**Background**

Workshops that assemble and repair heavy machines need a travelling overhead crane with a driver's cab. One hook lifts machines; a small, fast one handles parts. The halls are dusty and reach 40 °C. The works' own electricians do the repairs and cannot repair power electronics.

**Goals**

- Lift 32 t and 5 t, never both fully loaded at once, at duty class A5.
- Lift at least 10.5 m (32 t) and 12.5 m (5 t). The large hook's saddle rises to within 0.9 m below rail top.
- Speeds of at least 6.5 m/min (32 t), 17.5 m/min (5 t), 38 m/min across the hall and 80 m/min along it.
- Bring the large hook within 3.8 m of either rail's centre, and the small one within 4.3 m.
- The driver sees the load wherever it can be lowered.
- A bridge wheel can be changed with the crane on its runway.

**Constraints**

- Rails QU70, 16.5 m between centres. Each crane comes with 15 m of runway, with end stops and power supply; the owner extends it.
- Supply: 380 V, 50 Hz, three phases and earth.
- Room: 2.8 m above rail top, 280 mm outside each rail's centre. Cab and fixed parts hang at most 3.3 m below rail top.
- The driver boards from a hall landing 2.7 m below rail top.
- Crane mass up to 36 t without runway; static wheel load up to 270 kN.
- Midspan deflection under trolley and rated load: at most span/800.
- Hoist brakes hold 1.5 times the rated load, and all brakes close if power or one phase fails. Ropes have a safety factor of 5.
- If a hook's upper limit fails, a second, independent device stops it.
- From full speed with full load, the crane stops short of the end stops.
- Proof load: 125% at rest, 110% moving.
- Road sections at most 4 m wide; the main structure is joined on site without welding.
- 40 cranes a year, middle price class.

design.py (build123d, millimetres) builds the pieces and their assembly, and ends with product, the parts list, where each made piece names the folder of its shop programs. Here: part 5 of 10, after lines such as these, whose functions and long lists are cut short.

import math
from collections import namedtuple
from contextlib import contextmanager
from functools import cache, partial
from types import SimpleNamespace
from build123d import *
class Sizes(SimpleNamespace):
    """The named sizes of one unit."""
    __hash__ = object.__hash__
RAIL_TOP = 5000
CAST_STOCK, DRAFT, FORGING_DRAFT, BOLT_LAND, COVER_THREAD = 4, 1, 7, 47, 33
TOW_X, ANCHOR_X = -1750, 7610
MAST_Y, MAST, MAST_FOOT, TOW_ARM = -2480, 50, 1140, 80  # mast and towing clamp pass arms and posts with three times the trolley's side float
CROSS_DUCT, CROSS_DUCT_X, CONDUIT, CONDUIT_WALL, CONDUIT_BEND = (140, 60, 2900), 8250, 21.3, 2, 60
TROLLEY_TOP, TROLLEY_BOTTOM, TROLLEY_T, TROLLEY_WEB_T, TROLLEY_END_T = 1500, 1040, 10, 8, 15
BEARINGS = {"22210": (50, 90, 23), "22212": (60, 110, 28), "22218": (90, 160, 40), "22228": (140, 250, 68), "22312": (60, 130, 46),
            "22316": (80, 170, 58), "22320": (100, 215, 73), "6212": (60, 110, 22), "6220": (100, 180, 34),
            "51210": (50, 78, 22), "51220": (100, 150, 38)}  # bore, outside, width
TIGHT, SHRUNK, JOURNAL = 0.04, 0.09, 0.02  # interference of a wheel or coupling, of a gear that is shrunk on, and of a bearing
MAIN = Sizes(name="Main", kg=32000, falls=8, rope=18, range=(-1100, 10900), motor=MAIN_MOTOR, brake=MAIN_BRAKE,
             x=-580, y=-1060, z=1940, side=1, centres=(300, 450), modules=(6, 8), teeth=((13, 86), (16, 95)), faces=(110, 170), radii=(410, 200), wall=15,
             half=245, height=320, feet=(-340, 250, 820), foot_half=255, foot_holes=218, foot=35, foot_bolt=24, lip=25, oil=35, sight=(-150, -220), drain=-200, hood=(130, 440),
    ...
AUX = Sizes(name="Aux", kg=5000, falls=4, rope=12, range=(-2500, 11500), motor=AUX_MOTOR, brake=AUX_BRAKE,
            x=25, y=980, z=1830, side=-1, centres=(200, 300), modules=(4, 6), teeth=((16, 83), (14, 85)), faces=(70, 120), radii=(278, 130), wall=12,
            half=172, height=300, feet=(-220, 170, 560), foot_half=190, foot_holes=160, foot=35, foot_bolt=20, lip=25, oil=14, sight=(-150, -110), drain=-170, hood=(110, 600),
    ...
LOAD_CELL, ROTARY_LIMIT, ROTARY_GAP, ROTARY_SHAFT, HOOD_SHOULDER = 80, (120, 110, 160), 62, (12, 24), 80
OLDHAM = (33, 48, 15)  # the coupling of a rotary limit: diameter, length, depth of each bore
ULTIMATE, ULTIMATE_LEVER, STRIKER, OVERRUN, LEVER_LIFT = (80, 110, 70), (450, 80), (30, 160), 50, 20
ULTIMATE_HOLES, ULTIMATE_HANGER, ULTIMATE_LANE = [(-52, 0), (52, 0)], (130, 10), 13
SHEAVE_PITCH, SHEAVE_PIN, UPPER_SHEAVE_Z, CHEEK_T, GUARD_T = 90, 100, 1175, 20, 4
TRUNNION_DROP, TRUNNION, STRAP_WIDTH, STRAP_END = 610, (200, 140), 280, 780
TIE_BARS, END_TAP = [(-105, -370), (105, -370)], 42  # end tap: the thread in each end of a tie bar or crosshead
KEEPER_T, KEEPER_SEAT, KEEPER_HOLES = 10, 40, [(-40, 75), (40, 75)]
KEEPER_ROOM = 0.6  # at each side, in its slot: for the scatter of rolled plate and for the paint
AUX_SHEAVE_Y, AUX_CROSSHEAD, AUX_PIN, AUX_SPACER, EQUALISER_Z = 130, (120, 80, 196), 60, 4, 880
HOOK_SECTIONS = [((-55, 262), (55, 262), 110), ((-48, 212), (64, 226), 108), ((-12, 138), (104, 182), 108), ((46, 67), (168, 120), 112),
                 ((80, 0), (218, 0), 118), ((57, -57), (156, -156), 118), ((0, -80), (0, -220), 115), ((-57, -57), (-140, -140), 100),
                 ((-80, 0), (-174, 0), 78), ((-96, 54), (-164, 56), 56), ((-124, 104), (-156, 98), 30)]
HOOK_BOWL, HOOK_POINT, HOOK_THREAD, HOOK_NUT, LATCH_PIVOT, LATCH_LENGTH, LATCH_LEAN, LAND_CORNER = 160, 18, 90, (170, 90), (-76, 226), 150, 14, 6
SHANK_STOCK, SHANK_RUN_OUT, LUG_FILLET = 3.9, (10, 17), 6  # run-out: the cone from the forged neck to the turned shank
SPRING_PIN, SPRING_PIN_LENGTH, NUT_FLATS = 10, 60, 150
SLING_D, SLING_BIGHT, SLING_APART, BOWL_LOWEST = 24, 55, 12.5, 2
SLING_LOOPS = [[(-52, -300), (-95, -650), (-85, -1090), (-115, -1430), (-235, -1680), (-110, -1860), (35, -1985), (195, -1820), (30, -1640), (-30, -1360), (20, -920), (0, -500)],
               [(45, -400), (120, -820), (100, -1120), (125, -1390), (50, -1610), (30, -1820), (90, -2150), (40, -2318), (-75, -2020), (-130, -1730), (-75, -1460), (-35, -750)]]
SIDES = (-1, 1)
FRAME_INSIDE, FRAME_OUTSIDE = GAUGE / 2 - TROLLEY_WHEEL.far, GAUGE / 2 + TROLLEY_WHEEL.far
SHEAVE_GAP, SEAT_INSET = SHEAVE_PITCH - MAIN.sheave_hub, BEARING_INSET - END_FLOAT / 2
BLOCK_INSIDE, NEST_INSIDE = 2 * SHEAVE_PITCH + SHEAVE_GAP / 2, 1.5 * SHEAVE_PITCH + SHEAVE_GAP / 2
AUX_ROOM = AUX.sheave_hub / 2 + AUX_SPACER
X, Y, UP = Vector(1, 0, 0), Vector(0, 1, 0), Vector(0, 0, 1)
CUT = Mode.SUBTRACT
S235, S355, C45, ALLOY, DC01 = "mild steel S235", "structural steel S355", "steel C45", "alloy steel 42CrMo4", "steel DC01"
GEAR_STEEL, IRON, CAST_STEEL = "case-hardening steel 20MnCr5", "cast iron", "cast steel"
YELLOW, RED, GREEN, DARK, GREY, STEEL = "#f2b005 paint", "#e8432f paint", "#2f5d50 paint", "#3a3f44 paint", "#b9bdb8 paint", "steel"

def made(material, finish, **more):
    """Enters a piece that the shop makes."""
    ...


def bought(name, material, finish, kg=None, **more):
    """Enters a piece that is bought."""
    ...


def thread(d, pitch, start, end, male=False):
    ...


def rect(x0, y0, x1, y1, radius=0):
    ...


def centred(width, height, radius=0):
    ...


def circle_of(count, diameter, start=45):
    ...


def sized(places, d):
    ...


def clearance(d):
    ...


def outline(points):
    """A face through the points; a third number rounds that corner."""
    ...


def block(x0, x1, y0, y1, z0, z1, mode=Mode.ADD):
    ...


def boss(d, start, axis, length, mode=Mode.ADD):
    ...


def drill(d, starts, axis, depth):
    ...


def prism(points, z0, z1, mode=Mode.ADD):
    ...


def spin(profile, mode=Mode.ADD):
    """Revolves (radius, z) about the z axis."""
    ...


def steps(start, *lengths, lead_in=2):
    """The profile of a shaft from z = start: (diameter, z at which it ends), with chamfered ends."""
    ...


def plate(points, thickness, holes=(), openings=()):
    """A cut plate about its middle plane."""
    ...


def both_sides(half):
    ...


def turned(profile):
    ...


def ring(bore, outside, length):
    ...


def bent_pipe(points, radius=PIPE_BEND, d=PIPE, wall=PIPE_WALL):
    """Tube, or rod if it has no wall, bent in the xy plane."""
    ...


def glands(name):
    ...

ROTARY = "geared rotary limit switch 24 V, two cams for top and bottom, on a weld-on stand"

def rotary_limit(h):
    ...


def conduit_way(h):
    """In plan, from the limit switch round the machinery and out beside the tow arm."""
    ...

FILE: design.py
@made(S235, YELLOW)
def make_aux_limit_conduit():
    return bent_pipe(conduit_way(AUX), CONDUIT_BEND, CONDUIT, CONDUIT_WALL)


@made(S235, YELLOW)
def make_main_limit_conduit():
    return bent_pipe(conduit_way(MAIN), CONDUIT_BEND, CONDUIT, CONDUIT_WALL)


@bought(ROTARY, S235, GREY, 3)
def make_aux_rotary_limit():
    return rotary_limit(AUX)


@bought(ROTARY, S235, GREY, 3.2)
def make_main_rotary_limit():
    return rotary_limit(MAIN)


@bought(ROTARY, C45, STEEL, 0.3)
def make_rotary_limit_shaft():
    d, length = ROTARY_SHAFT
    return turned(steps(-length, (d, 20), (60, 80), lead_in=1))


@bought("Oldham coupling 33 x 48 with clamp hubs, bores 12, 9 N m, for 2 mm of offset", "aluminium 6061-T6", "aluminium", 0.09)
def make_limit_coupling():  # hubs, clamp screws and sliding disc are drawn as one
    d, length, hub = OLDHAM
    with BuildPart() as part:
        Cylinder(d / 2 - 1, length)
        for s in SIDES:
            boss(d, (0, 0, s * length / 2), -s * UP, hub)
            block(0, d, -0.6, 0.6, s * length / 2, s * (length / 2 - hub + 4), CUT)
            boss(7, (0.32 * d, 2, s * (length / 2 - 5)), Y, 0.4 * d)
        Cylinder(ROTARY_SHAFT[0] / 2, length, mode=CUT)
        Cylinder(ROTARY_SHAFT[0] / 2 + 2.5, length - 2 * hub, mode=CUT)
    return part.part


ULTIMATE_SWITCH = "hoist limit switch IP65, worked by the hook block, two positive-opening contacts 24 V, with sprung lever and striker"


@bought(ULTIMATE_SWITCH, DC01, GREY, 1.6)
def make_ultimate_limit():  # its back lies on z = 0
    width, height, depth = ULTIMATE
    with BuildPart() as part:
        prism(centred(width, height, 8), 0, depth)
        prism(centred(ULTIMATE_HANGER[0], 30, 6), 0, 3)
        drill(clearance(8), ULTIMATE_HOLES, UP, 3)
        drill(14.2, [(0, 0, depth)], -UP, 40)
        glands("Ultimate limit")
    return part.part


@bought(ULTIMATE_SWITCH, S235, "zinc steel", 0.9)
def make_ultimate_limit_lever():
    (length, plane), (d, width), face = ULTIMATE_LEVER, STRIKER, ULTIMATE[2]
    with BuildPart() as part:
        spin(steps(face - 39.9, (14, face + 0.2), (36, plane + 10)))
        block(0, length, -10, 10, plane - 3, plane + 3)
        boss(d, (length, 0, plane - width / 2), UP, width)
        drill(d - 4, [(length, 0, plane - width / 2)], UP, width)
    return part.part


def ultimate_z(h):
    return h.block[1] - h.range[0] + (h.guard + STRIKER[0]) / 2 + OVERRUN


def ultimate_pivot(h):
    """On the face of its hanger, and the way of the lever: to the crown of a cheek of the main block or of a sheave guard of the small one, between the falls."""
    along, y = (X, BLOCK_INSIDE + CHEEK_T / 2) if h is MAIN else (Y, AUX_SHEAVE_Y)
    return Vector(h.block[0], -y, ultimate_z(h)) - along * ULTIMATE_LEVER[0] - along.cross(UP) * ULTIMATE_LEVER[1], along


@made(S235, YELLOW)
def make_limit_hanger():  # tapped for the switch of either hoist
    (width, thickness), levels = ULTIMATE_HANGER, [ultimate_z(h) - TROLLEY_BOTTOM for h in (MAIN, AUX)]
    return plate(rect(-width / 2, min(levels) - ULTIMATE[1] / 2, width / 2, 0), thickness, [(x, y + z, 8) for x, y in ULTIMATE_HOLES for z in levels])


def ultimate_conduit_line(h):
    """From over the switch, under the frame, up its side and along under the tow arm."""
    pivot, along = ultimate_pivot(h)
    x, y, _ = pivot + along.cross(UP) * ULTIMATE[2] / 2 - along * 90
    lane, side, past, rise = TOW_X - h.side * ULTIMATE_LANE, -FRAME_OUTSIDE - 10 - CONDUIT_BEND, 75 - FRAME_INSIDE, TROLLEY_TOP - TROLLEY_BOTTOM
    start = [(x, y, 0), (lane, y, 0)] if h is MAIN else [(x, y, 0), (x, past, 0), (lane, past, 0)]
    return start + [(lane, side, 0), (lane, side, rise), (lane, MAST_Y + 200, rise)]


@made(S235, YELLOW)
def make_aux_ultimate_conduit():
    return bent_pipe(ultimate_conduit_line(AUX), CONDUIT_BEND, CONDUIT, CONDUIT_WALL)


@made(S235, YELLOW)
def make_main_ultimate_conduit():
    return bent_pipe(ultimate_conduit_line(MAIN), CONDUIT_BEND, CONDUIT, CONDUIT_WALL)


# ---------------------------------------------------------------- sheaves, blocks and hooks
def sheave(h, pitch=None):
    _, seat_d, width = BEARINGS[h.sheave_bearing]
    rope, half, groove = (pitch or h.sheave) / 2, h.sheave_hub / 2, 0.54 * h.rope
    floor, rim, lip, hub = rope - h.rope / 2, rope + (h.rim - h.sheave) / 2, 1.75 * h.rope, seat_d / 2 + h.rope + 4
    side = [(seat_d / 2 - 5, half - width), (seat_d / 2, half - width), (seat_d / 2, half), (hub, half), (hub + 2, 7, 5),
            (floor - h.rope, 7, 10), (rim - 5, lip), (rim, lip), (rim, lip - 6), (floor + groove * 0.6, groove * 0.9)]
    with BuildPart() as part:
        with BuildSketch(Plane.XZ):
            add(outline(side + [(p[0], -p[1], *p[2:]) for p in reversed(side)]))
            with Locations((floor + groove, 0)):
                Circle(groove, mode=CUT)
        revolve(axis=Axis.Z)
        if not pitch:
            drill(round(0.55 * (floor - hub), -1), [(x, y, -half) for x, y in circle_of(6, hub + floor - h.rope)], UP, 2 * half)
    return part.part


@made(CAST_STEEL, DARK)
def make_aux_sheave():
    return sheave(AUX)


@made(CAST_STEEL, DARK)
def make_main_sheave():
    return sheave(MAIN)


@made(CAST_STEEL, DARK)
def make_aux_equaliser():
    return sheave(AUX, 2 * AUX_SHEAVE_Y)


def bearing_gap(h):
    return h.sheave_hub - 2 * BEARINGS[h.sheave_bearing][2]


def bearing_spacer(h):
    bore = BEARINGS[h.sheave_bearing][0]
    return ring(bore + 0.2, 1.2 * bore, bearing_gap(h))


@made(C45, STEEL)
def make_spacer_ring():  # between and beside the bearings of the small sheaves, and as a full shoulder for those of the main input pinion
    return bearing_spacer(AUX)


@made(S235, STEEL)
def make_main_bearing_spacer():
    return bearing_spacer(MAIN)


@made(S235, STEEL)
def make_main_sheave_spacer():
    return ring(SHEAVE_PIN + 0.2, 1.2 * SHEAVE_PIN, SHEAVE_GAP)


def keeper_slot(inside):
    """Its two flanks, from the middle of the pin."""
    face = inside + CHEEK_T
    return face - KEEPER_ROOM, face + KEEPER_T + KEEPER_ROOM


def sheave_pin(d, inside, sides=(1,)):
    """Slotted for keeper plates."""
    (inner, outer), end = keeper_slot(inside), inside + CHEEK_T + KEEPER_T + 12
    with BuildPart() as part:
        spin(steps(-end, (d - 0.04, end), lead_in=3))
        for s in sides:
            block(-d, d, KEEPER_SEAT - (SHEAVE_PIN - d) / 2, d, s * inner, s * outer, CUT)
    return part.part


@made(ALLOY, STEEL)
def make_upper_sheave_pin():
    return sheave_pin(SHEAVE_PIN, NEST_INSIDE)


@made(ALLOY, DARK)
def make_main_block_pin():
    return sheave_pin(SHEAVE_PIN, BLOCK_INSIDE, SIDES)


@made(ALLOY, STEEL)
def make_equaliser_pin():
    return sheave_pin(AUX_PIN, AUX_ROOM)


@made(S235, RED)
def make_keeper_plate():
    return plate(rect(-65, KEEPER_SEAT, 65, KEEPER_SEAT + 58, 5), KEEPER_T, sized(KEEPER_HOLES, clearance(12)))


@made(S355, RED)
def make_main_block_cheek():
    with BuildPart() as part:
        with BuildSketch():
            Circle(MAIN.guard / 2)
            add(outline(both_sides([(STRAP_WIDTH / 2, -STRAP_END, 110), (STRAP_WIDTH / 2, 0)])))
        extrude(amount=CHEEK_T / 2, both=True)
        for y in (0, -TRUNNION_DROP):
            drill(SHEAVE_PIN, [(0, y, -CHEEK_T)], UP, 2 * CHEEK_T)
            drill(12, [(u, v + y, -CHEEK_T) for u, v in KEEPER_HOLES], UP, 2 * CHEEK_T)
        drill(clearance(16), [(x, y, -CHEEK_T) for x, y in TIE_BARS], UP, 2 * CHEEK_T)
    return part.part


@made(S235, RED)
def make_tie_bar():
    with BuildPart() as part:
        spin(steps(-BLOCK_INSIDE, (35, BLOCK_INSIDE), lead_in=1))
        for s in SIDES:
            drill(16, [(0, 0, s * BLOCK_INSIDE)], -s * UP, END_TAP + 4)
    return part.part


def band_radius(h):
    """Outside. A third of the rope's thickness is left over the rims, so that a slack rope stays in its groove."""
    return h.rim / 2 + h.rope / 3 + GUARD_T


def guard_band(h, start, end, width):
    """From one angle to another; the gaps between the bands clear the falls at every height of the block."""
    with BuildPart() as part:
        revolve(Rot(0, 0, start) * (Plane.XZ * outline(rect(band_radius(h) - GUARD_T, -width / 2, band_radius(h), width / 2))), Axis.Z, end - start)
    return part.part


@made(S235, RED)
def make_main_rope_guard():
    return guard_band(MAIN, *MAIN.band, 2 * BLOCK_INSIDE)


@made(S235, RED)
def make_main_guard_cap():
    return guard_band(MAIN, *MAIN.cap, 2 * BLOCK_INSIDE)


@made(S235, RED)
def make_aux_rope_guard():
    return guard_band(AUX, *AUX.band, 2 * AUX_ROOM)


@made(S235, RED)
def make_aux_guard_cap():
    return guard_band(AUX, *AUX.cap, 2 * AUX_ROOM)


@made(S235, RED)
def make_aux_guard_disc():
    return turned(rect(AUX_PIN / 2 + 0.1, -GUARD_T / 2, AUX.guard / 2, GUARD_T / 2))


@made(S235, DARK)
def make_aux_end_plate():
    return ring(clearance(16), 90, 12)


def hook_seat(h, z):
    """The hole for the shank and the recess for its thrust bearing, along y."""
    bore, outside, _ = BEARINGS[h.thrust]
    drill(bore + 0.4, [(0, -outside, 0)], Y, 2 * outside)
    drill(outside, [(0, z, 0)], Y, outside)


@made(ALLOY, DARK)
def make_main_trunnion():
    journal, neck = SHEAVE_PIN - 0.1, 2 * KEEPER_SEAT - 0.4
    (inner, outer), end = keeper_slot(BLOCK_INSIDE), BLOCK_INSIDE + CHEEK_T + KEEPER_T + 12
    with BuildPart() as part:
        spin(steps(-end, (journal, -outer), (neck, -inner), (journal, inner), (neck, outer), (journal, end)))
        prism(centred(*TRUNNION, 8), 0.2 - BLOCK_INSIDE, BLOCK_INSIDE - 0.2)
        hook_seat(MAIN, MAIN.thrust_z + TRUNNION_DROP)
    return part.part


@made(ALLOY, DARK)
def make_aux_crosshead():
    (width, height, length), end = AUX_CROSSHEAD, AUX_SHEAVE_Y + AUX_ROOM + GUARD_T - 0.5
    with BuildPart() as part:
        spin(steps(-end, (AUX_PIN - 0.04, end), lead_in=1))
        prism(centred(width, height, 6), -length / 2, length / 2)
        hook_seat(AUX, AUX.thrust_z)
        for s in SIDES:
            drill(16, [(0, 0, s * end)], -s * UP, END_TAP + 4)
    return part.part


def nut_z(h):
    return h.hook_drop + h.thrust_z + BEARINGS[h.thrust][2]


def hook_thread(h, start, male):
    return [thread(h.hook * HOOK_THREAD, 6 * h.hook, (0, 0, start), (0, 0, start + h.hook * HOOK_NUT[1]), male)]


def pin_height(h):
    """Of the pin that locks the nut on the shank."""
    return h.hook * HOOK_NUT[1] * 0.7


def latch_frame(h):
    return Pos(h.hook * LATCH_PIVOT[0], 0, h.hook * LATCH_PIVOT[1]) * Rot(0, LATCH_LEAN, 0)


def shank_top(h):
    return nut_z(h) + h.hook * HOOK_NUT[1]


def hook_forging(h):
    """Shank and bowl in one sweep of the grain, with the lug for the latch."""
    k, (x, z) = h.hook, LATCH_PIVOT
    with BuildPart() as part:
        for inner, outer, thickness in HOOK_SECTIONS:
            inner, outer = (k * Vector(u, 0, v) for u, v in (inner, outer))
            with BuildSketch(Plane((inner + outer) / 2, x_dir=outer - inner, z_dir=(outer - inner).cross(Y))):
                Ellipse((outer - inner).length / 2, k * min(thickness, (outer - inner).length / k - 1) / 2)
        loft()
        fillet(part.faces().sort_by(SortBy.AREA)[0].edges(), k * HOOK_POINT)
        neck = part.faces().sort_by(Axis.Z)[-1]
        extrude(neck, shank_top(h) + SHANK_STOCK - neck.center().Z, dir=UP)
        lug = outline([(k * (x - 16), k * (z - 16), 10 * k), (0, k * (z - 16)), (0, k * (z + 16)), (k * (x - 16), k * (z + 16), 10 * k)])
        extrude(Plane.XZ * lug, 12 * k, both=True, taper=FORGING_DRAFT)
        fillet(part.edges(Select.NEW), k * LUG_FILLET)
    return part.part


def hook_shank(h):
    """The turned outline, from the neck to the end of the thread."""
    k, (rise, length), journal = h.hook, SHANK_RUN_OUT, BEARINGS[h.thrust][0] - JOURNAL
    run_out = [(journal / 2 + k * rise, h.turned_from - k * length), (journal / 2, h.turned_from)]
    return run_out + steps(h.turned_from, (journal, nut_z(h) - 7 * k), (k * HOOK_THREAD, shank_top(h)))[3:]


def latch_land(h):
    """What is milled off the point of the hook, where the latch shuts on it: x and z from the latch's pivot."""
    k = h.hook
    return rect(-4 * k, -k * LATCH_LENGTH - LAND_CORNER, 26 * k, -k * (LATCH_LENGTH - 60), LAND_CORNER)


def hook(h):
    k, (x, z), shank, above = h.hook, LATCH_PIVOT, hook_shank(h), shank_top(h) + 2 * SHANK_STOCK
    with BuildPart() as part:
        add(hook_forging(h))
        spin([*shank, (0, above), (shank[0][0], above)], CUT)
        drill(12 * k, [(k * x, -20, k * z)], Y, 40)
        drill(SPRING_PIN, [(0, -HOOK_THREAD, nut_z(h) + pin_height(h))], Y, 2 * HOOK_THREAD)
        extrude(latch_frame(h) * (Plane.XZ * outline(latch_land(h))), 30 * k, both=True, mode=CUT)
    return part.part


@made("alloy steel 34CrNiMo6", "#63666a paint", threads=hook_thread(AUX, nut_z(AUX), True))
def make_aux_hook():
    return hook(AUX)


@made("alloy steel 34CrNiMo6", "#63666a paint", threads=hook_thread(MAIN, nut_z(MAIN), True))
def make_main_hook():
    return hook(MAIN)


def hook_nut(h):
    d, height = (h.hook * size for size in HOOK_NUT)
    with BuildPart() as part:
        spin(steps(0, (d, height)))
        drill(h.hook * HOOK_THREAD, [(0, 0, 0)], UP, height)
        for s in SIDES:
            block(-d, d, s * h.hook * NUT_FLATS / 2, s * d, 0.4 * height, height, CUT)
        drill(SPRING_PIN, [(0, -d, pin_height(h))], Y, 2 * d)
    return part.part


@made(ALLOY, DARK, threads=hook_thread(AUX, 0, False))
def make_aux_hook_nut():
    return hook_nut(AUX)


@made(ALLOY, DARK, threads=hook_thread(MAIN, 0, False))
def make_main_hook_nut():
    return hook_nut(MAIN)


def latch_name(h):
    return f"spring safety latch for a {h.kg // 1000} t hook, with its pin"


def latch(h):
    k = h.hook
    with BuildPart() as part:
        boss(28 * k, (0, -18 * k, 0), Y, 36 * k)
        block(-4 * k, 4 * k, -18 * k, 18 * k, -k * LATCH_LENGTH, 0)
        block(-20 * k, 20 * k, -12 * k - 0.4, 12 * k + 0.4, -45 * k, 20 * k, CUT)
        drill(12 * k + 0.1, [(0, -20, 0)], Y, 40)
    return part.part


@bought(latch_name(AUX), S235, "zinc steel")
def make_aux_latch():
    return latch(AUX)

@bought(latch_name(MAIN), S235, "zinc steel")
def make_main_latch():
    return latch(MAIN)


def latch_pin(h):
    with BuildPart() as part:
        boss(12 * h.hook + TIGHT, (0, -20 * h.hook, 0), Y, 40 * h.hook)
    return part.part


@bought(latch_name(AUX), C45, "zinc steel")
def make_aux_latch_pin():
    return latch_pin(AUX)


@bought(latch_name(MAIN), C45, "zinc steel")
def make_main_latch_pin():
    return latch_pin(MAIN)


def fair_line(points):
    """Straights, with the widest arc that fits at each corner."""
    here = points[0]
    for before, p, after in zip(points, points[1:], points[2:]):
        reach = 0.48 * min((before - p).length, (after - p).length)
        start, end = (p + (q - p).normalized() * reach for q in (before, after))
        Line(here, start)
        TangentArc(start, end, tangent=p - before)
        here = end
    Line(here, points[-1])


@bought(f"endless fibre rope sling {SLING_D}, 4.6 m", "PA6", "white plastic", 3.5, prop=True)
def make_rope_sling():
    """Doubled over the hook, so that a loop hangs on each side."""
    with BuildPart() as part:
        with BuildLine() as path:
            for s, loop in zip(SIDES, SLING_LOOPS):
                x, y, z = s * SLING_APART, s * SLING_BIGHT, -SLING_BIGHT
                ThreePointArc((x, -y, z), (x, 0, 0), (x, y, z))
                fair_line([Vector(u, y, v) for u, v in ((x, z), (x, 2 * z), *loop, (-x, 2 * z), (-x, z))])
        with BuildSketch(Plane((-SLING_APART, SLING_BIGHT, -SLING_BIGHT), z_dir=UP)):
            Circle(SLING_D / 2)
        sweep(path=path.wire())
    return part.part


# ---------------------------------------------------------------- putting it together: each call places copies, joins them and adds a step to the order
PLACES, BODIES, SEAMS, ORDER, JOINTS, COUPLES, STOPS, DRIVES, TOOLS, CABLES = {}, {}, [], [], [], [], [], [], [], []
EARTH_SCREWS = {}
WORK = Sizes(body="runway", steps=ORDER)


def spot(point, axis=UP, across=None):
    """The piece's z along axis; its y is up if the axis is level."""
    return Location(Plane(Vector(point), x_dir=across or (X if abs(axis.Z) > 0.999 else UP.cross(axis)), z_dir=axis))


def at(x, y, z, axis=UP, across=None):
    return spot((x, y, z + RAIL_TOP), axis, across)


def upright(x, y, z, along):
    return at(x, y, z, along.cross(UP))


def heel(x, y, z, first, second, length):
    """An angle by the middle of its heel and the ways of its legs."""
    return at(x, y, z, first.cross(second), first) * Pos(0, 0, -length / 2)


def face_of(frame, side, z, x=0, y=0):
    """On one side of a frame, looking outward along its z; y stays up."""
    return frame * spot((x, y, side * z), side * UP, side * X)


def numbers(vector):
    return [round(v, 4) for v in vector]


def point(x, y, z):
    return numbers((x, y, z + RAIL_TOP))


def place(name, frames, body=None, **joins):
    """Copies of a piece; each is joined to those of the given copies that it touches."""
    known = PLACES.setdefault(name, [])
    copies = [f"{name}-{len(known) + k + 1}" for k in range(len(frames))]
    known += frames
    BODIES.setdefault(body or WORK.body, []).extend(copies)
    SEAMS.extend((copies, copies + others, how) for how, others in joins.items())
    return copies


def frame_of(copy):
    name, _, number = copy.rpartition("-")
    return PLACES[name][int(number) - 1]


def put(copies, *moves, **more):
    way = {"path": [numbers(m) for m in moves]} if len(moves) > 1 else {"from": numbers(moves[0].normalized()), "travel": round(moves[0].length)}
    WORK.steps.append({"put": copies, **way, **more})


def fit(name, frames, way=UP * 200, own=False, singly=False, body=None, **joins):
    """Places copies that come in along way; own: as seen in each copy's frame."""
    copies, sets = place(name, frames, body, **joins), {}
    for copy, frame in zip(copies, frames):
        move = (frame * Pos(way)).position - frame.position if own else way
        sets.setdefault((singly and copy, *(round(v, 2) for v in move)), []).append(copy)
    for (_, *move), together in sets.items():
        put(together, Vector(move))
    return copies


@contextmanager
def aside(name, *moves):
    """What is put together by itself, and then goes in along moves."""
    outer, WORK.steps = WORK.steps, []
    yield
    outer.append({"group": name, "steps": WORK.steps})
    WORK.steps = outer
    put(["@" + name], *moves)
